We make cutting tables and sell them through welding dealers. Dealers ask for a portable CNC plasma cutting robot that mounts on the table and guides the owner's own hand torch.

1. 1,000 a year, at a factory cost of no more than €1,200.
2. We are a sheet-metal and machining shop. New tooling may cost €40,000 in all, and assembly uses hand tools.
3. It cuts any shape within 600 x 340 mm without moving the sheet.
4. It carries 1.5 kg: torch, holder and the torch lead's share. Torch heads are round, 24 to 32 mm. Tools change by hand and return to the same place.
5. It cuts at up to 6 m/min and follows the drawn path within 0.5 mm.
6. The user can also lead the tool round an existing part by hand. The shape is recorded in steps of 0.1 mm or finer.
7. Torch height adjusts over at least 60 mm. Sheets warp, so the machine must find the surface itself.
8. It works indoors among sparks, conductive dust and the strong electrical noise of the arc.
9. The body, arm aside, is at most 300 mm deep and 450 mm wide. Everything, mounting included, weighs at most 25 kg.
10. It mounts on the table's upright rail, which has M8 tapped holes in two rows 87 mm apart. The holes used are 480 to 560 mm apart, depending on the table. The robot comes off with hand tools.
11. It runs on 100 to 240 V mains and is rated at 150 W. It needs a stop button, protective earthing and an isolated contact that starts the cutter.
12. It takes our pendant (RJ45), USB-B and a microSD card. Our calibration triangle has two lugs, 130 mm apart, which need 10 mm round notches in the front edge.

# The design

**What the work asks of the machine**

1. Cutting puts almost no force on the torch. The loads are weight, acceleration and the user's hand. I estimate arm, head and torch at 4.2 kg, centred 430 mm out at full stretch: 4.2 × 9.81 × 0.43 = 18 Nm of tipping at the shoulder.

2. For corners, I take 3 kg at the torch and 5 m/s². That is 3 × 5 × 0.333 = 5.0 Nm at a joint.

**An arm that starts behind the sheet**

3. A gantry would need rails on both sides of the sheet, in the dust, and a frame wider than the body may be. A horizontal two-link arm keeps its shoulder bearings behind the cut, and its motors don't lift its weight.

4. I lay it out for 660 x 380 mm, which leaves room for table and holder tolerances. The near edge lies 140 mm ahead of the shoulder, so the far corner is √(330² + 520²) = 616 mm away. Links of 300 and 333 mm reach 619 mm with the elbow bent 24°, and come in to 136 mm at 156°. Two screw heads under the upper arm stop the elbow at those angles. The shoulder turns 180°.

**Driving the elbow without a motor over the cut**

5. A motor at the elbow would put its weight 300 mm out and hang its leads over the arc. A belt along the upper arm would add stretch close to the torch. I use a parallelogram: a 120 mm crank, coaxial with the shoulder, moves the forearm through a 300 mm link. Both arm motors stay in the body.

6. Link force is highest at the elbow's stops: 6.84 / (0.12 × sin 24°) = 140 N. Nearer to straight it would climb steeply, which is one reason for the stops.

**A reduction that a hand can turn backwards**

7. A worm gear can't be led by hand. A planetary head at this price has about 15 arcminutes of play, or 2.7 mm at 620 mm. Strain-wave gears would break the cost aim. Toothed belts have little play and turn back easily, so each joint gets a 1.2 Nm NEMA 23 stepper and two 24:72 belt stages, 9:1 in all. One 9:1 stage from the same 24-tooth pulley would need a wheel of 206 mm diameter, too large for the 78 mm nose radius.

8. Running torque is 0.8 × 9 × 0.95 = 6.8 Nm, against the 5.0 Nm needed. It pulls the output belt with 0.8 × 3 / 0.0115 = 209 N, which bends the 8 mm countershaft, 15 mm outside its bearing, to at least 62 MPa. Preload and notches add to that, so the shaft's fatigue and the belt's rating must be worked out before release. There is no brake, because the arm must move by hand.

9. Encoders of 2,048 lines on the motors give 2,048 × 4 × 9 = 73,728 counts a joint turn. One count on both joints moves the torch by at most 2π × 633 / 73,728 = 0.054 mm.

**One shoulder for two motions**

10. The 30 mm C45 main shaft carries the upper arm on two 6006 bearings, 87 mm between centres. The 18 Nm loads each with about 207 N and bends the hollow shaft to about 8 MPa. The crank's sleeve runs round the same shaft on two 6806 bearings. Wave springs take the play out of both pairs.

11. The elbow has two 6002 bearings, 26 mm apart. About 7 Nm of weight on the forearm loads each with 270 N. With the forearm out sideways, this moment twists the upper arm, so the 6061 beam is pocketed to zigzag ribs.

**Lifting and floating the torch**

12. A lift motor on the head would again need leads over the arc. A third stepper in the body drives an 8 mm screw with 2 mm lead and pulls the carriage up through a Bowden cable. Torch and carriage weigh 17 N. The torch hangs 81 mm ahead of the cable and tilts the bushes, 72 mm over their ends: at a friction coefficient of 0.15 this adds 2 × 0.15 × 15 × 81 / 72 = 5 N. With the same coefficient round a half-turn arch, the pull is 22 × e^(0.15π) = 35 N; the drive gives 40 N.

13. The carriage sinks by its own weight along two 8 mm rods, over 72 mm. When the torch lands, the cable's end lets go of a switch on the slider. That finds the sheet, and lets the torch ride on a warped one.

14. Tools drop into a dovetail, down to a pin, and a thumb screw takes up the play. Two 90° vees grip heads of 24 to 32 mm.

**Body, dust and electrics**

15. Two 8 mm decks, 84 mm apart, hold the drives. Six columns join them to the 5 mm base plate and the lid. The front and side skin is a single bent strip of 1.2 mm steel, which needs no mould. It slides out under the lid with the arm in place.

16. The rear panel carries supply, board, inlet and stop button. A fan blows filtered air in, so that dust is pushed out of the gaps. Every metal cover has its own earth stud.

17. The motor circuit takes 24 V × 4 A = 96 W; logic and fan add about 8 W. At 85 % efficiency this draws 122 W. The stop button cuts the motors and the coil of the torch relay.

**Hanging it on different tables**

18. The cross plate's slots, 56 x 9 mm, accept bolts from 471 to 565 mm apart. Two rack arms hook into its flange, and keepers stop them lifting out. Riser channels carry the base plate, which has the two calibration notches. Four M6 screws free the robot.

**Making**

- Sheet parts: laser cut, bent where needed, powder coated; the shell's inner brackets are zinc plated. The rack arms are S355 for their narrow necks.
- Beam, link, forearm, head and tool plates: milled 6061, anodised. The elbow's two bearings share one bore, and the link's two seats are bored in one set-up.
- Shafts: turned C45, with ground journals. Housing, sleeve and posts: turned 6061.
- Arm cover and port bezel: moulded flame-retardant ABS, the only two moulds. Their outer walls are drafted by at least 1° to leave the tool.
- Motors, belts, pulleys, bearings, encoders, supply and switches are bought.

**Assembly and service**

- Build the drive unit on the bench. Large pulleys have no flanges, so belts slide on sideways.
- Screw it to the base plate from below. Add lid, crank, upper arm, forearm, link, cover and the Z cable's sheath.
- Slide on the shell. Plug in the leads with the rear panel standing 100 mm out, then close it.
- Hang the rack, bolt on risers and robot, home and calibrate.
- Output belts are tensioned with a key through two holes in the nose. A new Z core is fed up through the slider with the rear panel off.

**Check against the brief**

- Area 600 x 340 mm: met, 660 x 380 mm. The far corners of that area have only 3 mm of reach left.
- Payload 1.5 kg: met by calculation for lift, main shaft, and shoulder and elbow bearings, whose static ratings are about 8.3 and 2.8 kN. Countershafts and output belts are still open. Lift and sag at full reach are to be tested.
- 6 m/min: met over 600 x 340 mm, with the joints at 60°/s. The slowest place is the middle of the near edge: 1.05 rad/s × 300 × sin 155° = 133 mm/s, or 8 m/min. Corner acceleration near the elbow's limits is to be tested.
- Path within 0.5 mm: to be tested.
- Recording steps of 0.1 mm: met, 0.054 mm. Drag and belt stretch under the hand are to be tested.
- Torch heads of 24 to 32 mm: met. Return of tools to the same place: to be tested.
- Height 60 mm: met, 72 mm. Finding the surface: to be tested.
- Body 300 x 450 mm: met, 266 x 400 mm over the stop button.
- Mass 25 kg: met on the estimate of 21.5 kg.
- Rail holes, sockets and calibration notches: met, with slot rows 87 mm apart, RJ45, USB-B and microSD sockets, and 10 mm notches 130 mm apart.
- Mains and 150 W: met by calculation. Earthing, stop circuit and the cutter's start contact: to be tested. The stop button faces the rail; if it can't be struck at once there, it must move.
- Sparks, dust and noise: to be tested. Bearings are only shielded, and the lid leaves a 1 mm gap round the sleeve.
- Assembly with hand tools: not shown. The forces to press in bearings and clinch nuts must be worked out for a hand press.
- €1,200 and €40,000: not costed; parts, labour and moulds have yet to be priced. Steppers with belts, the bent skin and only two moulds serve both limits.

The trade-offs I accept: the Z cable sticks if kinked, and its arch needs some 600 mm above the base. The arm is free without power and must home at every start. A torch of another diameter sits up to 2.8 mm off, so each needs calibrating. The link passes the arm cover with 0.8 mm to spare, which I don't accept: that gap can crush fingers, under power or while the tool is led by hand. Before release, each place where the linkage closes must either leave the 25 mm that ISO 13854 asks for a finger or be guarded, with 600 x 340 mm still in reach. This need is missed. Moving the elbow's stops won't meet it: the link's centre line would have to stay 35.5 + 25 + 12.5 = 73 mm from the arm's, which a 120 mm crank allows only from 37.5° to 142.5°. The torch would then reach from 206 to 600 mm, while the far corners would lie √(300² + 546²) = 623 mm out. A crank of about 73 / sin 24° = 180 mm would clear the arm but not the head: with the elbow at 156°, the link's edge would lie 73 + 12.5 = 86 mm from the arm's centre line, and the head spine's corner only 230 × sin 24° - 20 × cos 24° = 75 mm. Still to be worked out are either a guard round the link's whole sweep, or that crank, with its sweep over the lid and a head that keeps 25 mm from the link, and also how to guard the places where arm, crank and forearm meet their stops. The model doesn't have this change yet: it still shows the 0.8 mm gap, with no guard.

design.py (build123d, millimetres) builds the pieces and their assembly, and ends with product, the parts list, where each made piece names the folder of its shop programs. Its other words: bodies: what moves as one, the first standing still; joins: how the copies of a body hold; joints: a tree, each at 0 in the pose drawn; holds_by: the pair that keeps a setting, or hand, or load; stops: copies that meet at the end of a range; loops: pins that close a linkage; couples: gears, screws, belts and cables; followers: pushed along until they touch; cables: drawn only; order: each copy with the way it comes from, and how far; show: about six seconds of the product at work; stands: false if it is held, hung or bolted down; mounted: what a wall, door or bench holds; slack: loose by nature, but captive; yearly: how many are made in a year; spec: the ratings, loads, sizes and flows of such a product; drives: what moves each axis; tools: tool points with their payload; unit: two parts of one bought reducer or screw. Part 1 of 4:

FILE: design.py
"""Portable CNC plasma cutting robot on its table rack.

A horizontal two-link arm. Two steppers in the body turn, through two belt stages each, the main shaft (upper arm) and a sleeve
round it (red crank, link, forearm). A third lifts the tool carriage through a Bowden cable. The nose points to -x.
"""
import math
from functools import cache

from build123d import *


# ---------------------------------------------------------------- axes and pose
UPPER_ARM, CRANK, ROD_REACH = 300, 120, 263
ARM_ANGLE, CRANK_ANGLE = 65.5, 185         # from +x; the forearm is parallel to the crank
ARM_HOME, ARM_SWING = 46, 180
ELBOW_LEAST, ELBOW_MOST = 24, 156         # from straight, between two stops under the beam
Z_TRAVEL, SHEATH_D, CORE_D = 72, 5, 1.6
TORCH_OFFSET = 70                         # ahead of the rods; it covers 660 x 380 from 140 ahead of the shoulder

# ---------------------------------------------------------------- rack and risers
RACK_T, RACK_Y, RACK_TOP, FOOT_H = 3, 210, 261, 30
FOOT_X, UPRIGHT_X, FLANGE_END, FLANGE_W, FOOT_BEND = (-26, 252), (221, 247), 208, 30, 2.5
FOOT_HOLES = [-3.5 + 95.25 * pair + 31.75 * k for pair in range(3) for k in range(2)]
FOOT_HOLE_Z, FOOT_HOLE_D = 12, 7
HOOK_END, TOOTH_X, PRONG_Z = 278, (259, 266), (102, 121)
KEEPER_SCREWS = [(233.5, 238.5), (233.5, 192.5)]
CROSS_T, CROSS_X, CROSS_Z, CROSS_L = 4, 279.5, (97, 230), 590
CROSS_ROWS, CROSS_PITCH, CROSS_SLOT, CROSS_BOLT_Y = (117, 204), 74, (56, 9), 276
RISER_X, RISER_Y, RISER_FLANGE, RISER_TOP = (-82.5, 170), 208, 40, 121
RISER_MID = sum(RISER_X) / 2
BASE_BOLTS = [(RISER_MID + dx, y) for y in (-179, 179) for dx in (-102, 102)]
RISER_BOLTS = [(RISER_MID + dx, y) for y in (-191, 191) for dx in (-52, 52)]

# ---------------------------------------------------------------- body
BASE_T, BASE_X, BASE_Y, NOTCH_Y = 5, (-81, 170), 200, 65
BASE_TOP, SHELL_H, SKIN = RISER_TOP + BASE_T, 160, 1.2
SHELL_TOP = BASE_TOP + SHELL_H
PANEL_H = SHELL_H - 0.5                   # the lid lies on the columns, so that shell and rear panel slide out under it
NOSE_R, CHEEK, SIDE_Y, SEAM_X, BACK_X = 78, 39, 139, 127, 164
STRIP_Y = SIDE_Y + SKIN
STRIP_SCREWS = [(138, 152), (138, 260.5)]
LID_T = 3
LID_TOP = SHELL_TOP + LID_T
COLUMNS = [(x, side * y) for x, y in ((-25, 58), (51, 131), (102, 131)) for side in (-1, 1)]
BEZEL_AT, BEZEL, BEZEL_BODY = (146, 206), (30, 60.5), (25, 56)
JACK_AT, STOP_AT, TERMINALS = (148, 274), (100, 240), [(-60, 172), (-60, 185)]
INLET_AT, INLET_PITCH, INLET_BODY, INLET_TABS = (49, 265), 60, (47, 27, 40), 8
BOOT_WALL, BOOT_DEEP, BOOT_HOLES = 1.5, (4, 53), {"sleeve": (-2, 7.2), "earth": (8, 2.6)}         # its holes: height and size
FAN_AT, FAN_PITCH, FILTER_T, FILTER_PAD = (-13, 256), 32, 3, (37, 2)
SUPPLY, SUPPLY_AT, SUPPLY_PITCH = (159, 97, 30), (43.5, 180.5), 78
PANEL_FEET = [(154, -100), (154, 100)]
BRACKET_T, BRACKET_W, BRACKET_HOLES, BRACKET_FOOT = 2, 22, (8.5, 17), 14
PANEL_EARTHS, LID_EARTH, BASE_EARTH = [(100, 274), (128, 275)], (130, 100), (90, 100)
SHELL_EARTH_Z, EARTH_SEAT, LUG_T, TAB_L = 141, 3.7, 0.8, 24
CLINCH_D, CLINCH_SHANK, CLINCH_H = 6.75, 0.95, 2.55                                               # self-locking clinch nuts M4
CLIPS = {"small": (4.5, 12), "large": (11, 16)}                                                   # bore and pad
CHEEK_SCREW = 59                          # along the cheek from the end of the nose

# ---------------------------------------------------------------- controller board (x across it toward the ports, y up)
BOARD, BOARD_T, BOARD_AT, BOARD_LIFT = (98, 128), 1.6, (-38.8, 137), 10
BOARD_X = BACK_X - BOARD_LIFT
BOARD_HOLES = [(4.5, 4.5), (93.5, 4.5), (4.5, 123.5), (93.5, 123.5), (93.5, 40), (93.5, 100)]
USB_Y, RJ45_Y, CARD_Y, PORT_PROUD = 52.4, 69, 86.7, 2
USB, RJ45, CARD = (16.3, 12, 10.9), (16, 16, 13.4), (15, 14.7, 1.9)                # deep, wide, high
PLUGS = {"shoulder motor": (22, 7), "z motor": (49, 7), "elbow motor": (76, 7), "supply": (6, 46), "stop": (6, 58), "torch": (16, 122),
         "fan": (30, 122), "shoulder encoder": (43, 122), "elbow encoder": (59, 122), "jack": (75, 122), "shoulder switch": (46, 112),
         "elbow switch": (57, 112), "z switch": (68, 112), "probe switch": (79, 112)}

# ---------------------------------------------------------------- drive unit; the lower half is the upper one turned over
DECK_T, STANDOFF, DECK_BACK, DECK_ROUND, INLET_NOTCH = 8, 30, 126, 2, (108, 77)
MID_Z = BASE_TOP + SHELL_H / 2
DECK_OUT = SHELL_TOP - STANDOFF           # outer and inner face of the upper deck
DECK_IN = DECK_OUT - DECK_T
DECK_GAP = 2 * (DECK_IN - MID_Z)
BELT_PITCH, BELT_W, BELT_BACK, PULLEY_W, PULLEY_GAP = 3, 15, 1.25, 18, 2.5
PULLEY_Z = DECK_OUT + PULLEY_GAP
MOTOR_TEETH, WHEEL_TEETH, PINION_TEETH, OUTPUT_TEETH = 24, 72, 24, 72
RATIO = WHEEL_TEETH / MOTOR_TEETH * OUTPUT_TEETH / PINION_TEETH
COUNTER_R, COUNTER_ANGLE, MOTOR_R, MOTOR_ANGLE = 77, 35, 58.5, 65
NEMA23, NEMA23_PITCH, NEMA23_PILOT, NEMA23_L = 56.4, 47.14, 38.1, 56
NEMA23_FLANGE, MOTOR_SHAFT, MOTOR_FLAT = 5, 8, 3.5      # belt pull 70 N at rated torque; 50 N a span puts 92 N and 36 MPa on the shaft
NEMA17, NEMA17_PITCH, NEMA17_PILOT, NEMA17_L = 42.3, 31, 22, 28
IDLER_AT, IDLER_D, JACK_Y, LUG_X, LUG_SCREWS = (52, -18), 18, -47, 27, (-8, 8)
IDLER_RUN, TONGUE_X, TONGUE_L, TONGUE_W = (44, 61), 3, 18, 10      # takes up belts from 307.9 to 310.7 long
RIB_X, RIB_L, RIB_SLOT, RIB_SCREW_X, RIB_LEAD = 9, 30, 10, 19, 0.5  # the idler slide's guide, in line with its jack screw
TRACK_W, TRACK_Z = 16, 7.6                                         # milled tracks for the slide's washers, measured from the deck's inner face
TONGUE_H, RIB_W, TONGUE_SLOT = TRACK_Z + 0.1, RIB_SLOT - 0.1, TONGUE_W + 0.6
SLIDE_WASHERS = [(0, IDLER_AT[1]), (RIB_SCREW_X, JACK_Y)]          # x from the idler
HOUSING_D, HOUSING_WAIST, HOUSING_PILOT, HOUSING_PCD = 80, 55, 61, 71
SHAFT_D, SHAFT_BORE, SHAFT_HEAD, SHAFT_Z, SHAFT_PCD = 30, 14, 40, (127, 309), 25
SHAFT_HOLLOW, SHAFT_HOLLOW_L = 18, 140
SLEEVE_D, SLEEVE_SEAT, SLEEVE_FLAT, SLEEVE_BEARING_Z = 50, 48, 23, 286
KEY, KEY_Z, KEY_SEAT = (8, 7, 14), 145.5, 4
SLEEVE_KEY, SLEEVE_KEY_Z, SLEEVE_KEY_SEAT = (6, 6, 14), PULLEY_Z + 15.5, 3.5
COUNTER_KEY, COUNTER_KEY_Z, COUNTER_KEY_SEAT = (2, 2, 20), PULLEY_Z + 14, 1.2
Z_CABLE, Z_SCREW, Z_GUIDE, Z_LEAD = (103, 0), (103, 14), (75, 1), 2
SLIDER_H, Z_SWITCH_AT, PROBE_FACE, NIPPLE_D = 11, (116, -23), -4, 17
GUIDE_L, GUIDE_BOSS, LEAD_CLIP_AT = 30, 14, (-20, -8, 5.5)
GUIDE_ROD_L, GUIDE_SEAT, GUIDE_THREAD = 110, 5, 12
B6006, B6806, B6002, B608, B6800 = (30, 55, 13), (30, 42, 7), (15, 32, 9), (8, 22, 7), (10, 19, 5)
PRESS, SLIP = 0.02, 0.01                  # off the seats of outer rings and of pins; the play of a ring that slides
WAVE_H, SPACER_NOSE, SPACER_LAND = 2, 2.5, 6
KM6, KM2 = (30, 45, 7, 38), (15, 25, 5, 21)                   # DIN 981: thread, outside, height, bearing face
MB6, MB2 = (49, 1.25, 5, 27.5, 13), (28, 1, 4, 13.5, 11)      # DIN 5406: outside, thickness, the tabs' width, bore across the inner tab, outer tabs

# ---------------------------------------------------------------- arm
CRANK_Z, CRANK_T, CRANK_HUB, CRANK_TIP, CLAMP_X, CLAMP_EAR = 295, 6, 34, 16, 35, 14
CRANK_TOP = CRANK_Z + CRANK_T
LINK_GAP, LINK_T, LINK_W = 3.5, 7, 25
COVER_Z, COVER_H, BARREL_H, BARREL_D, COVER_W, WALL, DRAFT = 302.5, 49.5, 51, 71, 57, 2, 1
CAP_D, CAP_T, CAP_THREAD = 63, 1.5, 36
BEAM_Z, BEAM_H, BEAM_W, BEAM_END, BEAM_LIP, BEAM_FLOOR = 303, 47, 50, 64, 2, 3
ELBOW_SPACER = 17
ELBOW_STACK = 2 * B6002[2] + ELBOW_SPACER
STRIKER_X, STRIKER_Y = 134.5, COVER_W / 2 + 1                         # where the home switch meets the striker under the beam
STRIKER_ENDS, STRIKER_W, STRIKER_T, STRIKER_SCREWS = (123, 163), 17, 6, [(143, -20), (157, -20)]
STOP_HEAD, STOP_ALONG = 8.5, 60                                       # the elbow's stops are screw heads
FOREARM_L, FOREARM_W, FOREARM_H = ROD_REACH - 31, 40, 25
FOREARM_Z = CRANK_TOP - FOREARM_H
ELBOW_HEAD = 4.5                                                      # the elbow screw's head is sunk so far
BLOCK, BLOCK_H, SWITCH_FLOOR = 24, {"shoulder": 27, "elbow": 12}, {"shoulder": 7.5, "elbow": 4.8}
BUTTON, BUTTON_TRAVEL, PRESSED = 1.8, 1.6, 1      # a switch trips at 0.5; a stop takes the force when it is pressed by 1
SET_BACK = BUTTON - PRESSED                       # behind the block's face
ANCHOR = (34, 20, 11)

# ---------------------------------------------------------------- Z head (x ahead of the rods, y across the forearm)
ROD_D, ROD_Y, HEAD_W, HEAD_FRONT = 8, 20, 54, 8
SPINE_X, SPINE_W, SPINE_SCREW_Y, CABLE_X = (-33, -23), 40, 11, -11
HEAD_FOOT_Z, HEAD_FOOT_H, TOP_PLATE_Z, TOP_PLATE_T = 167, 8, 319, 6
SPINE_Z = HEAD_FOOT_Z + HEAD_FOOT_H
ROD_SUNK, ROD_WASHER = 0.5, (3.1, 5.6, 1)                             # the rods' ends in the foot, and their screws' lock washers
ROD_L, ROD_HOLE_Z = TOP_PLATE_Z + TOP_PLATE_T - HEAD_FOOT_Z - 2 * ROD_SUNK, HEAD_FOOT_H / 2 - ROD_SUNK
ROD_SCREWS = [(HEAD_FRONT - 1, side * ROD_Y, HEAD_FOOT_H / 2) for side in (-1, 1)]
COLLAR, COLLAR_D, BUSH_D, BUSH_L = 6, 13, 10, 14
BUSH_BORE = ROD_D + 0.06                                              # it closes by 0.02 when pressed in
CARRIAGE_Z, CARRIAGE_BACK, CORE_SCREW_Z = SPINE_Z + Z_TRAVEL + COLLAR, -19, 26
CARRIAGE_H = TOP_PLATE_Z - COLLAR - CARRIAGE_Z
CORE_HOLE, CORE_PAD, CORE_SCREW_L, CORE_THREAD = 3, (3, 8), 16, 20.5
CORE_WAY = (CABLE_X, (CORE_HOLE - CORE_D) / 2)                        # the core lies against the wall opposite the screw
DOVETAIL, DOVETAIL_DEPTH, STOP_PIN_Z = 18, 5, 12
LEAD_IN_L, GROOVE_FLARE, TONGUE_TAPER, TOOL_NOTCH = 8, 1.5, 1, (2, 27)
CARRIER_T, CARRIER_W, CARRIER_Z, THUMB_Z = 8, 32, (-55, 45), 25
TORCH_D, CLAMP_H, CLAMP_SCREW_Y = 28, 18, (-8, 8)
VEE, JAW_W, JAW_T, JAW_SCREW_Y, CLAMP_STEM = 14, 54, 18, 21, 26       # two 90 degree vees take torch heads of 24 to 32
JAW_FACE = VEE - TORCH_D / math.sqrt(2)                               # from the torch's axis

PITCH = {2: 0.4, 3: 0.5, 4: 0.7, 5: 0.8, 6: 1, 8: 1.25}
CLEAR = {2: 2.4, 3: 3.4, 4: 4.5, 5: 5.5, 6: 6.6, 8: 9}
LOCK_D, LOCK_T = {3: (3.2, 5.5), 4: (4.3, 7), 8: (8.4, 13)}, {3: 0.45, 4: 0.5, 8: 0.8}      # ribbed lock washers, no wider than the heads
UP, DOWN, BACK, FRONT, FAR, NEAR = (0, 0, 1), (0, 0, -1), (1, 0, 0), (-1, 0, 0), (0, 1, 0), (0, -1, 0)
ON = (Align.CENTER, Align.CENTER, Align.MIN)
UNDER = (Align.CENTER, Align.CENTER, Align.MAX)


# ================================================================ helpers
def polar(r, angle):
    return r * math.cos(math.radians(angle)), r * math.sin(math.radians(angle))


def square(pitch):
    return [(x * pitch / 2, y * pitch / 2) for x in (-1, 1) for y in (-1, 1)]


def point(place, x=0, y=0, z=0):
    """Where a point of a placed piece lies."""
    return tuple((place * Pos(x, y, z)).position)


def facing(origin, way):
    """A place whose z axis points that way."""
    return Location(Plane(origin=origin, z_dir=way))


def level(points, z):
    return [(p[0], p[1], z) for p in points]


def outline(corners):
    """A sketch through corners (x, y) or (x, y, radius)."""
    with BuildSketch(mode=Mode.PRIVATE) as sketch:
        with BuildLine():
            ends = []
            for before, corner, after in zip(corners[-1:] + corners[:-1], corners, corners[1:] + corners[:1]):
                here = Vector(*corner[:2])
                if len(corner) == 2:
                    ends.append((here, here))
                    continue
                a, b = ((Vector(*p[:2]) - here).normalized() for p in (before, after))
                half = math.acos(a.dot(b)) / 2
                run = corner[2] / math.tan(half)
                ThreePointArc(here + a * run, here + (a + b).normalized() * (corner[2] / math.sin(half) - corner[2]), here + b * run)
                ends.append((here + a * run, here + b * run))
            for (_, start), (end, _) in zip(ends, ends[1:] + ends[:1]):
                if (end - start).length > 1e-6:
                    Line(start, end)
        make_face()
    return sketch.sketch


def both_sides(half):
    """Corners of an outline that is symmetric about the x axis."""
    return half + [(c[0], -c[1], *c[2:]) for c in reversed(half) if c[1]]


def wrapped(wheels, offset=0):
    """The sketch inside a band that runs anticlockwise round wheels (x, y, radius); one with a negative radius presses from outside."""
    wheels = [(Vector(x, y), r + offset) for x, y, r in wheels]
    normals = []
    for (a, ra), (b, rb) in zip(wheels, wheels[1:] + wheels[:1]):
        normals.append(math.degrees(math.atan2((b - a).Y, (b - a).X) - math.acos((ra - rb) / (b - a).length)))
    with BuildSketch(mode=Mode.PRIVATE) as sketch:
        with BuildLine():
            for k, (centre, r) in enumerate(wheels):
                on, off = normals[k - 1], normals[k]
                wrap = (off - on) % 360 if r > 0 else -((on - off) % 360)
                ThreePointArc(*(centre + polar(r, on + wrap * f) for f in (0, 0.5, 1)))
                following, r_following = wheels[(k + 1) % len(wheels)]
                Line(centre + polar(r, off), following + polar(r_following, off))
        make_face()
    return sketch.sketch


def hole(points, way, d, depth):
    with Locations(*[facing(p, way) for p in points]):
        Cylinder(d / 2, depth, align=ON, mode=Mode.SUBTRACT)


def countersink(points, way, d):
    with Locations(*[facing(p, way) for p in points]):
        Cone(d / 2, 0, d / 2, align=ON, mode=Mode.SUBTRACT)


def tapped(points, way, m, depth, drilled=None):
    """A thread at its major diameter; a blind one is drilled deeper."""
    hole(points, way, m, depth)
    if drilled:
        hole(points, way, m - PITCH[m], drilled)


def pointed_hole(points, way, d, depth):
    """It ends in the drill's point."""
    hole(points, way, d, depth)
    with Locations(*[facing(p, way) * Pos(0, 0, depth) for p in points]):
        Cone(d / 2 - 0.1, 0, 0.3 * d, align=ON, mode=Mode.SUBTRACT)


def seat(points, way, d, depth):
    """A bore with its lead-in."""
    hole(points, way, d, depth)
    with Locations(*[facing(p, way) for p in points]):
        Cone(d / 2 + 0.5, d / 2, 0.5, align=ON, mode=Mode.SUBTRACT)


def turned(profile):
    """Revolves corners (diameter, z) about the z axis."""
    revolve(Plane.XZ * outline([(d / 2, z) for d, z in profile]), Axis.Z)


def hexagon(across, z0, z1, mode=Mode.ADD):
    with BuildSketch(Plane.XY.offset(z0), mode=Mode.PRIVATE) as sketch:
        RegularPolygon(across / 2, 6, major_radius=False)
    extrude(Plane.XY.offset(z0) * sketch.sketch_local, z1 - z0, dir=UP, mode=mode)


@cache
def tube(bore, outside, length, z=0):
    with BuildPart() as part:
        turned([(bore, z), (outside, z), (outside, z + length), (bore, z + length)])
    return part.part


def nose_plan(nose, side, corner):
    """The front of the body's plan on the +y side: the nose round the shoulder axis, a cheek and its crease."""
    sin, cos = math.sin(math.radians(CHEEK)), math.cos(math.radians(CHEEK))
    return [(-nose / sin, 0, nose), ((side * cos - nose) / sin, side, corner)]


def pulley_radius(teeth):
    """Over the tips of an HTD 3M pulley."""
    return teeth * BELT_PITCH / (2 * math.pi) - 0.38


# ================================================================ places
FLIP = Location((0, 0, 2 * MID_Z), (180, 0, 0))
SIDES = [Location(), FLIP]                                       # above the upper deck, below the lower one
OUTPUT = Rot(0, 0, -COUNTER_ANGLE)                               # second belt stage: the elbow's above, the shoulder's below
COUNTER = polar(COUNTER_R, COUNTER_ANGLE)
FIRST = Pos(*COUNTER) * Rot(0, 0, MOTOR_ANGLE)                   # first belt stage: the shoulder's above, the elbow's below
MOTOR = FIRST * Pos(MOTOR_R, 0)
HOUSING_SCREWS = [polar(HOUSING_PCD / 2, 90 * k) for k in range(4)]
SHAFT_SCREWS, SHAFT_DOWEL = [polar(SHAFT_PCD / 2, 60 * k) for k in range(1, 6)], polar(SHAFT_PCD / 2, 0)
BRACKETS = [Rot(0, 0, angle) * Pos(NOSE_R - SKIN - inset, along) for angle, along, inset in
            ((270 - CHEEK, CHEEK_SCREW, 0), (90 + CHEEK, -CHEEK_SCREW, 0), (180, 0, 0.8))]
SHELL_SCREWS = [place * Pos(SKIN + inset, 0, DECK_OUT + z) * Rot(0, 90, 0) for place, z, inset in
                zip(BRACKETS, (BRACKET_HOLES[1], BRACKET_HOLES[1], BRACKET_HOLES[0]), (0, 0, 0.8))]
BRACKET_SCREWS = [point(place, -BRACKET_FOOT, y)[:2] for place in BRACKETS for y in (-5, 5)]
JACK_LINE = [side * OUTPUT * Pos(0, JACK_Y, DECK_IN - 5) for side in SIDES]
NOSE_HOLES = [point(line, -math.sqrt(NOSE_R ** 2 - JACK_Y ** 2)) for line in JACK_LINE]
SLIDER_Z = MID_Z - (Z_TRAVEL + SLIDER_H) / 2

ARM = Rot(0, 0, ARM_ANGLE)
CRANKED = Rot(0, 0, CRANK_ANGLE)
ELBOW = polar(UPPER_ARM, ARM_ANGLE)
FOREARM = Pos(*ELBOW) * CRANKED
HEAD = FOREARM * Pos(ROD_REACH, 0)
PIVOTS = [CRANKED * Pos(CRANK, 0), FOREARM * Pos(CRANK, 0)]
CRANK_TAPER = math.degrees(math.asin((CRANK_HUB - CRANK_TIP) / CRANK))
ELBOW_STOPS = [point(Rot(0, 0, ELBOW_LEAST + CRANK_TAPER), STOP_ALONG, -CRANK_HUB - STOP_HEAD / 2)[:2],      # on the beam: for the crank's edge, and the forearm's
               point(Pos(UPPER_ARM, 0) * Rot(0, 0, ELBOW_MOST), STOP_ALONG, (FOREARM_W + STOP_HEAD) / 2)[:2]]
BLOCKS = {"shoulder": Rot(0, 0, ARM_HOME + 90) * Pos(-STRIKER_Y - BLOCK / 2, -STRIKER_X, LID_TOP),
          "elbow": Rot(0, 0, ARM_ANGLE + ELBOW_LEAST + 90 + CRANK_TAPER) * Pos(-CRANK_HUB - BLOCK / 2, -94, LID_TOP)}
BLOCK_SCREWS, BLOCK_WIRE = [(-7, -8.5), (-7, 8.5)], (-3, 0)
SWITCHES = [*(place * Pos(BLOCK / 2 - SET_BACK, 0, SWITCH_FLOOR[name]) for name, place in BLOCKS.items()),
            Location(Plane((*Z_SWITCH_AT, SLIDER_Z - BUTTON + PRESSED), x_dir=UP, z_dir=BACK)),
            Location(Plane((Z_CABLE[0], Z_CABLE[1] + PROBE_FACE, SLIDER_Z + BUTTON - PRESSED), x_dir=DOWN, z_dir=NEAR))]      # three for homing, then the probe
SWITCH_HOLES = [(-5, -3.25), (-5, 3.25)]
LEAD_CLIP = Location(Plane(Vector(*Z_CABLE, SLIDER_Z) + LEAD_CLIP_AT, x_dir=FRONT, z_dir=NEAR))
ANCHOR_SCREWS = [(Z_CABLE[0] + dx, Z_CABLE[1]) for dx in (-12, 12)]
HOLDER = Pos(40, 172, BASE_TOP - CARRIER_Z[0])
TORCH = HOLDER * Pos(TORCH_OFFSET - HEAD_FRONT, 0, CARRIER_Z[0])
JAW = TORCH * Pos(JAW_FACE, 0)
BOARD_PLACE = Location(Plane((BOARD_X, *BOARD_AT), x_dir=NEAR, z_dir=FRONT))


def rear(y, z, out=0):
    """A place on the outside of the rear panel; x runs across, y up."""
    return Location(Plane.YZ.offset(BACK_X + out)) * Pos(y, z)


def strip(x, z, out=0):
    """A place on the outside of the port strip."""
    return Location(Plane.XZ.offset(STRIP_Y + out)) * Pos(x, z)


SUPPLY_PLACE = rear(*SUPPLY_AT, -SKIN) * Rot(0, 0, 180)      # its terminals face the far side, away from the board and the Z slider
# Each earth stud's flush head, its sheet's thickness, and the ways its terminals point, one for each wire: the incoming earth and
# the bonds on the rear panel, then lid, base plate and shell
EARTHS = [(rear(*PANEL_EARTHS[0]), SKIN, [180]), (rear(*PANEL_EARTHS[1]), SKIN, [270, 225]), (Pos(*LID_EARTH, LID_TOP), LID_T, [90]),
          (Pos(*BASE_EARTH, RISER_TOP) * Rot(180, 0, 0), BASE_T, [30, 330, 180]), (BRACKETS[1] * Pos(SKIN, 0, SHELL_EARTH_Z) * Rot(0, 90, 0), SKIN, [270])]
EARTH_ENDS = [[place * Pos(0, 0, -t - EARTH_SEAT - LUG_T * k) * Rot(0, 0, angle) for k, angle in enumerate(angles, 1)] for place, t, angles in EARTHS]
# Wire clips, each on its pad with the wires along x
SMALL_CLIPS = [*(Pos(x, y, SHELL_TOP) * Rot(180, 0, angle) for x, y, angle in ((52, 118, 0), (88, 120, 0), (114, 100, 70), (126, 10, 90), (122, -42, 90))),
               Pos(100, -34, DECK_IN) * Rot(180, 0, 0)]                                              # five under the lid, one under the upper deck
LARGE_CLIPS = [*(Pos(122, y, BASE_TOP) * Rot(0, 0, 90) for y in (50, -42)),                         # two on the base, two on the supply, one on the far strip
               *(Pos(141, y, SUPPLY_AT[1] + SUPPLY[1] / 2) * Rot(0, 0, 90) for y in (60, -20)), Location(Plane((153, SIDE_Y, 224), x_dir=UP, z_dir=NEAR))]


# ================================================================ rack and risers
def make_cross_plate():
    """Bolts into tapped holes of the frame behind it."""
    low, top = CROSS_Z
    reach = UPRIGHT_X[1] + 1 - CROSS_X
    with BuildPart() as part:
        section = outline([(0, low), (CROSS_T, low), (CROSS_T, top, 2 * CROSS_T), (reach, top), (reach, top - CROSS_T), (0, top - CROSS_T, CROSS_T)])
        extrude(Plane.XZ * section, CROSS_L / 2, both=True)
        with BuildSketch(Plane.YZ):
            with Locations(*[(0, z) for z in CROSS_ROWS]):
                with GridLocations(CROSS_PITCH, 0, 8, 1):
                    SlotOverall(*CROSS_SLOT)
            with Locations(*[(y, sum(CROSS_ROWS) / 2) for y in (-234, 234)]):
                RectangleRounded(72, 50, 8)
        extrude(amount=CROSS_T, mode=Mode.SUBTRACT)
        with BuildSketch(Plane.XY.offset(top)):          # slots for the hooks' teeth
            with Locations(*[(sum(TOOTH_X) / 2 - CROSS_X + 0.5, side * (RACK_Y - RACK_T / 2)) for side in (-1, 1)]):
                Rectangle(TOOTH_X[1] - TOOTH_X[0] + 1, RACK_T + 1)
        extrude(amount=-CROSS_T, mode=Mode.SUBTRACT)
    return part.part


def make_rack_arm_left():
    """Hooks over the cross plate's flange and bears on its web; the foot's flange carries a riser."""
    front, back = UPRIGHT_X
    hook, outer = CROSS_Z[1], FOOT_BEND + RACK_T
    web = FOOT_H - outer
    relief = web - RACK_T / 2
    with BuildPart() as part:
        side = outline([(FOOT_X[0], 0, 23), (FOOT_X[1] + 1.5, 0, 24), (back, PRONG_Z[0] - 5), (back, PRONG_Z[0], 2), (CROSS_X, PRONG_Z[0], 4),
                        (CROSS_X, PRONG_Z[1], 4), (back, PRONG_Z[1], 2), (back, hook, 1), (TOOTH_X[0], hook), (TOOTH_X[0], hook - CROSS_T, 1),
                        (TOOTH_X[1], hook - CROSS_T, 1), (TOOTH_X[1], hook), (HOOK_END, hook, 4), (HOOK_END, RACK_TOP, 4), (front, RACK_TOP, 28),
                        (front, PRONG_Z[0] - 5), (FLANGE_END + 8, relief, 3), (FLANGE_END, relief, 1.5), (FLANGE_END, web), (FOOT_X[0], web)])
        extrude(Plane.XZ * side, RACK_T, dir=FAR)
        bend = outline([(0, web), (RACK_T, web), (RACK_T, FOOT_H - RACK_T, FOOT_BEND), (outer, FOOT_H - RACK_T), (outer, FOOT_H), (0, FOOT_H, outer)])
        extrude(Plane.YZ.offset(FOOT_X[0]) * bend, FLANGE_END - FOOT_X[0], dir=BACK)
        flange = outline([(FOOT_X[0], outer), (FLANGE_END, outer), (FLANGE_END, FLANGE_W, 18), (FOOT_X[0], FLANGE_W, 18)])
        extrude(Plane.XY.offset(FOOT_H) * flange, RACK_T, dir=DOWN)
        hole([(x, 0, FOOT_HOLE_Z) for x in FOOT_HOLES], FAR, FOOT_HOLE_D, RACK_T)
        hole([(x, 0, z) for x, z in KEEPER_SCREWS], FAR, CLEAR[6], RACK_T)
        hole([(x, y + RACK_Y, FOOT_H) for x, y in RISER_BOLTS if y < 0], DOWN, CLEAR[6], RACK_T)
    return part.part


def make_rack_arm_right():
    with BuildPart() as part:
        add(mirror(make_rack_arm_left(), Plane.XZ, mode=Mode.PRIVATE))
    return part.part


def make_rack_keeper():
    """Its prong lies under the flange, so that the hook can't lift out."""
    under = CROSS_Z[1] - CROSS_T - 0.5
    with BuildPart() as part:
        extrude(outline([(227, 186, 3), (UPRIGHT_X[1], 186, 3), (UPRIGHT_X[1], 205, 3), (273, 205, 3), (273, under, 3), (UPRIGHT_X[1], under, 0.5),
                         (UPRIGHT_X[1], 245, 3), (227, 245, 3)]), RACK_T, dir=UP)
        hole(level(KEEPER_SCREWS, 0), UP, CLEAR[6], RACK_T)
    return part.part


def make_riser():
    high, t = RISER_TOP - FOOT_H, RACK_T
    with BuildPart() as part:
        section = outline([(0, 0, 2 * t), (RISER_FLANGE, 0), (RISER_FLANGE, t), (t, t, t), (t, high - t, t), (RISER_FLANGE, high - t),
                           (RISER_FLANGE, high), (0, high, 2 * t)])
        extrude(Plane.YZ * section, (RISER_X[1] - RISER_X[0]) / 2, both=True)
        hole([(x - RISER_MID, y + RISER_Y, high) for x, y in BASE_BOLTS if y < 0], DOWN, CLEAR[6], t)
        hole([(x - RISER_MID, y + RISER_Y, 0) for x, y in RISER_BOLTS if y < 0], UP, CLEAR[6], t)
    return part.part


# ================================================================ body
def make_base_plate():
    with BuildPart() as part:
        extrude(outline(both_sides([(BASE_X[0], BASE_Y, 3), (BASE_X[1], BASE_Y, 3)])), BASE_T, dir=UP)
        hole([(BASE_X[0], side * NOTCH_Y, 0) for side in (-1, 1)], UP, 10, BASE_T)      # take the lugs of the calibration triangle
        hole(level(BASE_BOLTS, 0), UP, CLEAR[6], BASE_T)
        for points, m in ((COLUMNS, 5), (PANEL_FEET, 4)):
            hole(level(points, 0), UP, CLEAR[m], BASE_T)
            countersink(level(points, 0), UP, 2.24 * m)
        hole([(*BASE_EARTH, 0)], UP, 4, BASE_T)
    return part.part


def make_shell():
    """One strip: a rolled nose, two cheeks, two flat sides, and tabs that run on under the rear panel."""
    tab_end = STRIP_SCREWS[0][0] + 8
    with BuildPart() as part:
        for inset, mode in ((0, Mode.ADD), (SKIN, Mode.SUBTRACT)):
            plan = nose_plan(NOSE_R - inset, SIDE_Y - inset, 2 * SKIN - inset) + [(tab_end + inset, SIDE_Y - inset)]
            extrude(outline(both_sides(plan)), PANEL_H, dir=UP, mode=mode)
        (_, low), (_, high) = [(x, z - BASE_TOP) for x, z in STRIP_SCREWS]
        lap, past = SEAM_X + 2, tab_end + 1
        for z0, z1 in ((-5, low - 9), (low + 9, high - 7), (high + 7, SHELL_H + 5)):
            extrude(Plane.XZ * outline([(lap, z0, 1.5), (past, z0), (past, z1), (lap, z1, 1.5)]), STRIP_Y, both=True, mode=Mode.SUBTRACT)
        hole([(x, -STRIP_Y, z - BASE_TOP) for x, z in STRIP_SCREWS], FAR, CLINCH_D, 2 * STRIP_Y)
        with Locations(Pos(0, 0, -BASE_TOP) * EARTHS[4][0]):
            Cylinder(2, 6, mode=Mode.SUBTRACT)
        with Locations(*[Pos(0, 0, -BASE_TOP) * place for place in SHELL_SCREWS]):
            Cylinder(CLEAR[4] / 2, 6, mode=Mode.SUBTRACT)
        for x, y, z in NOSE_HOLES:                                                       # a key reaches the belt tensioners
            hole([(1.02 * x, 1.02 * y, z - BASE_TOP)], (-x, -y, 0), 8, 6)
    return part.part


def make_rear_panel():
    """A tray that carries the electrics; its sides are the strips behind the shell."""
    inner, foot_y = BACK_X - SKIN, 124
    with BuildPart() as part:
        plan = [(SEAM_X, SIDE_Y), (inner, SIDE_Y, SKIN), (inner, -SIDE_Y, SKIN), (SEAM_X, -SIDE_Y), (SEAM_X, -STRIP_Y), (BACK_X, -STRIP_Y, 2 * SKIN),
                (BACK_X, STRIP_Y, 2 * SKIN), (SEAM_X, STRIP_Y)]
        extrude(Plane.XY.offset(BASE_TOP) * outline(plan), PANEL_H, dir=UP)
        with BuildSketch(Plane.YZ.offset(BACK_X)):                                       # room and reliefs for the foot
            with Locations((0, BASE_TOP)):
                Rectangle(2 * foot_y, 4 * SKIN)
                with GridLocations(2 * foot_y + 2, 0, 2, 1):
                    SlotOverall(10, 2, rotation=90)
        extrude(amount=-SKIN, mode=Mode.SUBTRACT)
        foot = outline([(146, 0), (BACK_X, 0, 2 * SKIN), (BACK_X, 2 * SKIN), (inner, 2 * SKIN), (inner, SKIN, SKIN), (146, SKIN)])
        extrude(Pos(0, 0, BASE_TOP) * (Plane.XZ * foot), foot_y, both=True)
        hole(level(PANEL_FEET, BASE_TOP), UP, CLINCH_D, SKIN)
        hole([(x, -STRIP_Y, z) for x, z in STRIP_SCREWS], FAR, CLEAR[4], 2 * STRIP_Y)
        with BuildSketch(Plane.XZ.offset(STRIP_Y)):
            with Locations(BEZEL_AT):
                RectangleRounded(BEZEL_BODY[0] + 0.6, BEZEL_BODY[1] + 0.6, 0.5)
            with Locations(JACK_AT):
                Circle(4.2)
        extrude(amount=-SKIN, mode=Mode.SUBTRACT)
        with BuildSketch(Plane.YZ.offset(BACK_X)):
            with Locations(STOP_AT):
                Circle(8.2)
            with Locations(*TERMINALS):
                Circle(3.2)
            with Locations(*PANEL_EARTHS):
                Circle(2)
            with Locations(INLET_AT):
                RectangleRounded(INLET_BODY[0] + 0.5, INLET_BODY[1] + 0.5, 0.5)
                with GridLocations(INLET_PITCH, 0, 2, 1):
                    Circle(CLEAR[3] / 2)
            with Locations(FAN_AT):
                with Locations(*square(FAN_PITCH)):
                    Circle(CLEAR[3] / 2)
                for row, length in ((-3, 18), (-2, 26), (-1, 34), (0, 36), (1, 34), (2, 26), (3, 18)):
                    with Locations((0, 5 * row)):
                        SlotOverall(length, 3)
            with Locations(SUPPLY_AT):
                with GridLocations(SUPPLY_PITCH, 0, 2, 1):
                    Circle(CLEAR[3] / 2)
            with Locations(*[point(BOARD_PLACE, *p)[1:] for p in BOARD_HOLES]):
                Circle(2.1)                                                              # for M3 clinch standoffs
            with Locations((-98, 166)):                                                  # the filtered air leaves behind the drivers
                with GridLocations(6, 0, 8, 1):
                    SlotOverall(36, 3, rotation=90)
        extrude(amount=-SKIN, mode=Mode.SUBTRACT)
    return part.part


def make_lid():
    with BuildPart() as part:
        extrude(outline(both_sides(nose_plan(NOSE_R + 4, STRIP_Y + 2, 3) + [(BACK_X + 2, STRIP_Y + 2, 2)])), LID_T, dir=UP)
        hole([(0, 0, 0)], UP, SLEEVE_D + 2, LID_T)
        hole(level(COLUMNS, 0), UP, CLEAR[5], LID_T)
        hole([(*Z_CABLE, 0)], UP, 5, LID_T)
        hole(level(ANCHOR_SCREWS, 0), UP, CLEAR[4], LID_T)
        hole([(*LID_EARTH, 0)], UP, 4, LID_T)
        for place in BLOCKS.values():
            hole(level([point(place, *p) for p in BLOCK_SCREWS], 0), UP, CLEAR[3], LID_T)
            hole(level([point(place, *BLOCK_WIRE)], 0), UP, 4.5, LID_T)
    return part.part


def make_shell_bracket():
    """Stands on the upper deck; its clinch nut goes in the upper hole at the cheeks, in the lower one at the nose"""
    t = BRACKET_T
    with BuildPart() as part:
        extrude(Plane.XZ * outline([(-21, 0), (0, 0, 2 * t), (0, 24), (-t, 24), (-t, t, t), (-21, t)]), BRACKET_W / 2, both=True)
        hole([(-BRACKET_FOOT, y, 0) for y in (-5, 5)], UP, CLEAR[4], t)
        hole([(0, 0, z) for z in BRACKET_HOLES], FRONT, CLINCH_D, t)
    return part.part


def bezel_blank():
    """The bezel before its recess and openings."""
    with BuildPart() as part:
        with BuildSketch():
            RectangleRounded(*BEZEL, 1.5)
        extrude(amount=1.5, taper=3)
        with BuildSketch():
            RectangleRounded(*BEZEL_BODY, 0.6)
        extrude(amount=-3, taper=1)
    return part.part


def make_port_bezel():
    board = BOARD_X - BOARD_T - BEZEL_AT[0]
    with BuildPart() as part:
        add(bezel_blank())
        with BuildSketch(Plane.XY.offset(1.5)):
            Rectangle(23.6, 54.4)
        with BuildSketch(Plane.XY.offset(-1.5)):
            Rectangle(19.5, 51.5)
        loft(mode=Mode.SUBTRACT)
        with BuildSketch():
            for y, wide, high in ((USB_Y, *USB[1:]), (RJ45_Y, *RJ45[1:]), (CARD_Y, CARD[1], 7)):      # a fingertip reaches the card
                with Locations((board - high / 2, BOARD_AT[1] + y - BEZEL_AT[1])):
                    Rectangle(high + 0.6, wide + 0.6)
        extrude(amount=-3, mode=Mode.SUBTRACT)
    return part.part


def make_controller_board():
    with BuildPart() as part:
        with BuildSketch():
            RectangleRounded(*BOARD, 2, align=Align.MIN)
        extrude(amount=BOARD_T)
        hole(level(BOARD_HOLES, 0), UP, 3.2, BOARD_T)
        for y, back, pitch, d in ((RJ45_Y, 5.5, 12.7, 3.25), (RJ45_Y, 8.94, 16.26, 1.57), (USB_Y, 10.35, 12.04, 2.3)):      # the sockets' pegs
            hole([(BOARD[0] + PORT_PROUD - back, y + side * pitch / 2, 0) for side in (-1, 1)], UP, d, BOARD_T)
    return part.part


def switch_block(name):
    """Holds a home switch on the lid. Its face stops the arm's striker or the crank before the button bottoms."""
    high, floor = BLOCK_H[name], SWITCH_FLOOR[name]
    with BuildPart() as part:
        Box(BLOCK, BLOCK, high, align=ON)
        pocket = outline([(BLOCK, -7), (BLOCK, 7), (0.5, 7, 2.5), (0.5, 4), (-6.5, 4, 2.5), (-6.5, -4, 2.5), (0.5, -4), (0.5, -7, 2.5)])
        extrude(Plane.XY.offset(floor) * pocket, high - floor, dir=UP, mode=Mode.SUBTRACT)
        hole([(*BLOCK_WIRE, 0)], UP, 4, floor)
        tapped([(BLOCK / 2 - SET_BACK + x, y, floor) for x, y in SWITCH_HOLES], DOWN, 2, floor)
        tapped(level(BLOCK_SCREWS, 0), UP, 3, 7, 9)
    return part.part


def make_shoulder_switch_block():
    return switch_block("shoulder")


def make_elbow_switch_block():
    """Low enough for the upper arm and the link to pass over it."""
    return switch_block("elbow")


def make_cable_anchor():
    """Takes the sheath's thrust; it also stops the crank when the arm is pushed too far round."""
    long, wide, high = ANCHOR
    screws = [(x - Z_CABLE[0], 0, high) for x, _ in ANCHOR_SCREWS]
    with BuildPart() as part:
        with BuildSketch():
            RectangleRounded(long, wide, 2)
        extrude(amount=high)
        tapped([(0, 0, high)], DOWN, 6, high)
        tapped(screws, DOWN, 4, high)
    return part.part


# ================================================================ drive unit, all of it
def deck(upper):
    """As the upper deck lies, from its inner face up. The lower one is turned over, so its Z lift holes are on the other side."""
    side = 1 if upper else -1
    core, screw, guide = [(x, side * y) for x, y in (Z_CABLE, Z_SCREW, Z_GUIDE)]
    counters = [(COUNTER[0], s * COUNTER[1]) for s in (-1, 1)]
    middle, run = sum(IDLER_RUN) / 2, IDLER_RUN[1] - IDLER_RUN[0]
    with BuildPart() as part:
        extrude(outline(both_sides(nose_plan(NOSE_R - 3, SIDE_Y - 2, 5) + [(DECK_BACK, SIDE_Y - 2, 10)])), DECK_T, dir=UP)
        with BuildSketch():
            with Locations(MOTOR):                        # NEMA 23 face, slotted to tension the first belt
                SlotCenterToCenter(4, NEMA23_PILOT + 0.4)
                with Locations(*square(NEMA23_PITCH)):
                    SlotCenterToCenter(4, CLEAR[5])
            with Locations(OUTPUT * Pos(middle + TONGUE_X, IDLER_AT[1])):
                SlotOverall(run + TONGUE_L, TONGUE_SLOT)
            with Locations(OUTPUT * Pos(middle + RIB_X, JACK_Y)):
                SlotOverall(run + RIB_L, RIB_SLOT)
            add(outline([(54, -72, 8), (117, -40, 8), (117, -120, 8), (54, -120, 8)]))
            add(outline([(-4, 50, 5), (42, 50, 5), (36, 104, 5)]))
            with Locations(screw):                        # above: room for the nut and the cable; below: the NEMA 17 pilot
                Circle(12 if upper else NEMA17_PILOT / 2 + 0.15)
            with Locations(core):                         # above: the core's way; below: room for its nipple
                if upper:
                    SlotOverall(10, 6, rotation=90)
                else:
                    Circle(NIPPLE_D / 2 + 1)
            (x, y), past = INLET_NOTCH if upper else Z_SWITCH_AT, DECK_BACK + 1
            if upper:                                     # room for the mains inlet, and for the slider's boss
                add(outline([(x, screw[1]), (past, screw[1]), (past, y), (x, y, 4)]))
                with Locations(guide):
                    Circle(GUIDE_BOSS / 2 + 1.5)
            else:                                         # the Z home switch sits in a notch
                add(outline([(x, -y - 10, 2), (past, -y - 10), (past, 10 - y), (x, 10 - y, 2)]))
        extrude(amount=DECK_T, mode=Mode.SUBTRACT)
        with BuildSketch(Plane.XY.offset(TRACK_Z)):
            with Locations(*[OUTPUT * Pos(middle + x, y) for x, y in SLIDE_WASHERS]):
                SlotCenterToCenter(run, TRACK_W)
        extrude(amount=DECK_T - TRACK_Z, mode=Mode.SUBTRACT)
        seat([(0, 0, 0)], UP, HOUSING_PILOT, DECK_T)
        hole(level(HOUSING_SCREWS, DECK_T), DOWN, CLEAR[4], DECK_T)
        hole(level(HOUSING_SCREWS, DECK_T), DOWN, 7.5, 4.2)
        hole(level(counters, 0), UP, 18, DECK_T)
        seat(level(counters, DECK_T), DOWN, B608[1] - PRESS, B608[2])
        hole(level(COLUMNS, 0), UP, 5.2, DECK_T)
        hole([point(OUTPUT, LUG_X, JACK_Y + y) for y in LUG_SCREWS], UP, CLEAR[4], DECK_T)
        if upper:
            tapped(level(BRACKET_SCREWS, 0), UP, 4, DECK_T)
        else:
            seat([(*guide, 0)], UP, ROD_D, GUIDE_SEAT)    # H7; a screw draws the guide rod's end onto its floor
            hole([(*guide, 0)], UP, CLEAR[4], DECK_T)
            bolts = [(screw[0] + x, screw[1] + y, 0) for x, y in square(NEMA17_PITCH)]
            hole(bolts, UP, CLEAR[3], DECK_T)
            hole(bolts, UP, 6, 3.5)
            tapped([point(FLIP * SWITCHES[2], *p)[:2] + (point(FLIP * SWITCHES[2], *p)[2] - DECK_IN,) for p in SWITCH_HOLES], FRONT, 2, 5.5, 7)
    return part.part


def rounded_deck(upper):
    """The leads run over the back edge, so it is rounded on both faces."""
    with BuildPart() as part:
        add(deck(upper))
        section = outline([(-NOSE_R, 0), (DECK_BACK, 0, DECK_ROUND), (DECK_BACK, DECK_T, DECK_ROUND), (-NOSE_R, DECK_T)])
        extrude(Plane.XZ * section, SIDE_Y, both=True, mode=Mode.INTERSECT)
    return part.part


def make_upper_deck():
    return rounded_deck(True)


def make_lower_deck():
    return rounded_deck(False)


def make_deck_post():
    """Its studs pass through the decks into the standoffs; a bar in the cross hole holds it."""
    half = DECK_GAP / 2
    end = [(9.2, half), (5, half), (5, half + 17.4), (3.8, half + 18), (0, half + 18)]
    with BuildPart() as part:
        turned([(d, -z) for d, z in reversed(end)] + [(10, 0.4 - half), (10, half - 0.4)] + end)
        hole([(5, 0, 0)], FRONT, 3, 10)
    return part.part


def make_shoulder_housing():
    """A spool between the decks. The upper 6006 is pressed in; the lower one slides in its seat, on a wave spring that sets the preload."""
    face, end, pilot = DECK_GAP / 2, DECK_GAP / 2 + DECK_T, HOUSING_PILOT - 0.04

    def half(bore, deep):
        return [(HOUSING_WAIST, face - 12), (HOUSING_D, face - 12), (HOUSING_D, face), (pilot, face), (pilot, end - 0.5), (pilot - 1, end), (bore + 1, end),
                (bore, end - 0.5), (bore, end - deep), (49, end - deep)]

    with BuildPart() as part:
        turned(half(B6006[1] - PRESS, B6006[2]) + [(d, -z) for d, z in reversed(half(B6006[1] + SLIP, B6006[2] + WAVE_H))])
        tapped(level(HOUSING_SCREWS, face), DOWN, 4, 12)
        tapped(level(HOUSING_SCREWS, -face), UP, 4, 12)
    return part.part


def tab_floor(d, washer):
    return washer[3] - d / 2 - 0.2


def tab_slot(d, washer, end, stop):
    """For a tab washer's inner tab: along a shaft's +x side, from its end."""
    floor = Plane.YZ.offset(tab_floor(d, washer))
    with BuildSketch(mode=Mode.PRIVATE) as slot:
        with Locations((0, (end + stop) / 2)):
            SlotCenterToCenter(abs(end - stop), washer[2], rotation=90)
    extrude(floor * slot.sketch_local, 3, dir=BACK, mode=Mode.SUBTRACT)


def make_main_shaft():
    """Ground to h6. The ring nut at its foot, locked by a tab washer, clamps the pulley, the spacers and all four inner rings against the head."""
    low, top = SHAFT_Z
    collar, step = SLEEVE_BEARING_Z + B6806[2], low + SHAFT_HOLLOW_L
    with BuildPart() as part:
        turned([(SHAFT_BORE, step + 0.7), (SHAFT_HOLLOW, step), (SHAFT_HOLLOW, low), (SHAFT_D - 2, low), (SHAFT_D, low + 1), (SHAFT_D, collar), (33.5, collar),
                (33.5, collar + 1), (SHAFT_HEAD - 0.02, collar + 1), (SHAFT_HEAD - 0.02, top - 0.5), (SHAFT_HEAD - 1, top), (SHAFT_BORE, top)])
        with BuildSketch(Plane.YZ.offset(SHAFT_D / 2)):          # keyway to DIN 6885
            with Locations((0, KEY_Z)):
                SlotOverall(KEY[2], KEY[0], rotation=90)
        extrude(amount=-KEY_SEAT, mode=Mode.SUBTRACT)
        tab_slot(SHAFT_D, MB6, low, KEY_Z - KEY[2] / 2 + 2)
        tapped(level(SHAFT_SCREWS, top), DOWN, 5, 10, 12.5)
        pointed_hole([(*SHAFT_DOWEL, top)], DOWN, 4 - PRESS, 9)
    return part.part

def make_crank_sleeve():
    """Runs on the main shaft in two 6806 bearings: the lower one pressed in, the upper one sliding on a wave spring.
    A key drives it from the pulley, between the two seats, and a flat drives the crank."""
    low, tight, free, floor = PULLEY_Z - 1.5, B6806[1] - PRESS, B6806[1] + SLIP, SLEEVE_BEARING_Z - WAVE_H
    with BuildPart() as part:
        turned([(tight + 1, low), (54, low), (54, PULLEY_Z), (SLEEVE_D - 0.02, PULLEY_Z), (SLEEVE_D - 0.02, CRANK_Z), (SLEEVE_SEAT - 0.02, CRANK_Z),
                (SLEEVE_SEAT - 0.02, CRANK_TOP - 0.5), (SLEEVE_SEAT - 1, CRANK_TOP), (free + 1, CRANK_TOP), (free, CRANK_TOP - 0.5),
                (free, floor), (38, floor), (38, PULLEY_Z + B6806[2]), (tight, PULLEY_Z + B6806[2]), (tight, low + 0.5)])
        with Locations((SLEEVE_FLAT - 0.02, 0, CRANK_Z)):
            Box(5, 30, CRANK_T, align=(Align.MIN, Align.CENTER, Align.MIN), mode=Mode.SUBTRACT)
        with BuildSketch(Plane.YZ.offset(SLEEVE_D / 2)):
            with Locations((0, SLEEVE_KEY_Z)):
                SlotOverall(SLEEVE_KEY[2], SLEEVE_KEY[0], rotation=90)
        extrude(amount=-SLEEVE_KEY_SEAT, mode=Mode.SUBTRACT)
    return part.part


def make_shaft_spacer():
    return tube(SHAFT_D + 0.1, 33.5, PULLEY_GAP)


def piloted_spacer(shaft, nose, land, length):
    """Between two inner rings. Its land keeps it within 0.3 of the axis until the shaft comes in at the chamfered end."""
    bore, top = shaft + 0.1, length - SPACER_NOSE
    with BuildPart() as part:
        turned([(bore, 0), (nose, 0), (nose, top - SPACER_LAND), (land, top - SPACER_LAND), (land, top), (nose, top), (nose, length), (bore + 1, length),
                (bore, length - 0.5)])
    return part.part


def make_bearing_spacer():
    return tube(SHAFT_D + 0.1, 36, 2 * (DECK_OUT - B6006[2] - MID_Z))


def make_sleeve_spacer():
    return piloted_spacer(SHAFT_D, 33.5, 37.4, SLEEVE_BEARING_Z - PULLEY_Z - B6806[2])


def make_countershaft():
    """Journals ground to k5; a keyway to DIN 6885 at each end."""
    shoulder, end = DECK_OUT - B608[2] - MID_Z, PULLEY_Z + PULLEY_W + 7 - MID_Z
    half = [(10, shoulder), (8, shoulder), (8, end - 0.5), (7, end), (0, end)]
    with BuildPart() as part:
        turned(half + [(d, -z) for d, z in reversed(half)])
        with BuildSketch(Plane.YZ.offset(B608[0] / 2)):
            with Locations((0, COUNTER_KEY_Z - MID_Z), (0, MID_Z - COUNTER_KEY_Z)):
                SlotOverall(COUNTER_KEY[2], COUNTER_KEY[0], rotation=90)
        extrude(amount=-COUNTER_KEY_SEAT, mode=Mode.SUBTRACT)
    return part.part


def make_pulley_spacer():
    return tube(8.1, 12, PULLEY_GAP)


def make_idler_slide():
    """The jack screw draws it forward, which wedges the idler into the belt. The rib over the screw guides it in the deck's milled slot;
    the idler's tongue passes clear through the other slot. A washer on each holds the slide to the deck and keeps the idler upright."""
    jack, front, back, tail = JACK_Y - IDLER_AT[1], TONGUE_X - TONGUE_L / 2, TONGUE_X + TONGUE_L / 2, RIB_X + RIB_L / 2
    with BuildPart() as part:
        extrude(outline([(front, 2.5, 2), (front, jack - 6, 2), (tail, jack - 6, 2), (tail, jack + 6, 4), (back, 7, 4), (front + 4.5, 7, 2)]), 10, dir=DOWN)
        with BuildSketch():
            with Locations((TONGUE_X, 0)):
                SlotOverall(TONGUE_L, TONGUE_W)
            with Locations((RIB_X, jack)):
                SlotOverall(RIB_L, RIB_W)
        extrude(amount=TONGUE_H)
        chamfer(part.edges().group_by(Axis.Z)[-1], RIB_LEAD)
        tapped([(0, 0, TONGUE_H), (RIB_SCREW_X, jack, TONGUE_H)], DOWN, 5, TONGUE_H + 10)
        tapped([(front, jack, -5)], BACK, 4, TONGUE_L)
        hole([(tail, jack, -5)], FRONT, CLEAR[4], tail - back)
    return part.part


def make_jack_lug():
    with BuildPart() as part:
        Box(10, 24, 10, align=UNDER)
        hole([(-5, 0, -5)], BACK, CLEAR[4], 10)
        tapped([(0, y, 0) for y in LUG_SCREWS], DOWN, 4, 10)
    return part.part


def make_z_slider():
    """Rides on the lead screw's nut, draws the cable's core down by its nipple, and presses the home switch with its tail.
    The long boss on the guide rod takes the couple between nut and core without cocking."""
    screw, guide, switch = [(x - Z_CABLE[0], y - Z_CABLE[1]) for x, y in (Z_SCREW, Z_GUIDE, Z_SWITCH_AT)]
    front, tail, side = guide[0] - 9, switch[0] + 7, LEAD_CLIP_AT[1]
    with BuildPart() as part:
        extrude(outline([(front, 10, 7), (front, side, 7), (-15, side, 3), (-9, PROBE_FACE, 4.2), (11, PROBE_FACE, 4.2), (11, switch[1] - 4, 3),
                         (tail, switch[1] - 4, 3), (tail, 25, 5), (-12, 25, 5)]), SLIDER_H, dir=UP)
        with Locations(guide):
            Cylinder(GUIDE_BOSS / 2, GUIDE_L, align=ON)
        hole([(*screw, 0)], UP, 10.3, SLIDER_H)
        hole([(*guide, 0)], UP, ROD_D + 0.1, GUIDE_L)
        tapped([LEAD_CLIP_AT], FAR, 3, 6, 8)
        tapped([(screw[0] + dx, screw[1], 0) for dx in (-8, 8)], UP, 3, SLIDER_H)
        hole([(0, 0, 0)], UP, 2, SLIDER_H)
        tapped([point(Pos(*Z_CABLE, SLIDER_Z).inverse() * SWITCHES[3], *p) for p in SWITCH_HOLES], FAR, 2, 5.5, 7)
    return part.part


def make_core_nipple():
    """Soldered on the core. Its flange presses the probe switch; when the torch lands on the sheet, the slider goes on and leaves it behind."""
    with BuildPart() as part:
        turned([(CORE_D + 0.1, 0), (NIPPLE_D, 0), (NIPPLE_D, -2), (5, -2), (5, -5.6), (4.2, -6), (CORE_D + 0.1, -6)])
    return part.part


# ================================================================ arm
def make_crank():
    """A slit clamp on the sleeve, with a flat for the torque."""
    ear = CLAMP_EAR
    with BuildPart() as part:
        extrude(wrapped([(0, 0, CRANK_HUB), (CRANK, 0, CRANK_TIP)]), CRANK_T, dir=UP)
        extrude(outline(both_sides([(-CLAMP_X - 4, ear, 1), (-25, ear)])), CRANK_T, dir=UP)
        fillet(part.edges().filter_by(Axis.Z).filter_by(lambda e: abs(math.hypot(e.center().X, e.center().Y) - CRANK_HUB) < 0.01 and abs(abs(e.center().Y) - ear) < 0.01), 1.6)
        with BuildSketch():
            Circle(SLEEVE_SEAT / 2)
            with Locations((SLEEVE_FLAT, 0)):
                Rectangle(5, 30, align=(Align.MIN, Align.CENTER), mode=Mode.SUBTRACT)
            with Locations((-30, 0)):
                Rectangle(20, 2)
        extrude(amount=CRANK_T, mode=Mode.SUBTRACT)
        hole([(-CLAMP_X, -ear, CRANK_T / 2)], FAR, 3.2, ear)
        tapped([(-CLAMP_X, 0, CRANK_T / 2)], FAR, 3, ear)
        tapped([(CRANK, 0, 0)], UP, 6, CRANK_T)
    return part.part


def make_link():
    with BuildPart() as part:
        with BuildSketch():
            with Locations((UPPER_ARM / 2, 0)):
                SlotCenterToCenter(UPPER_ARM, LINK_W)
        extrude(amount=LINK_T)
        hole([(0, 0, 0), (UPPER_ARM, 0, 0)], UP, 15, LINK_T)
        seat([(0, 0, 0), (UPPER_ARM, 0, 0)], UP, B6800[1] - PRESS, B6800[2])
    return part.part
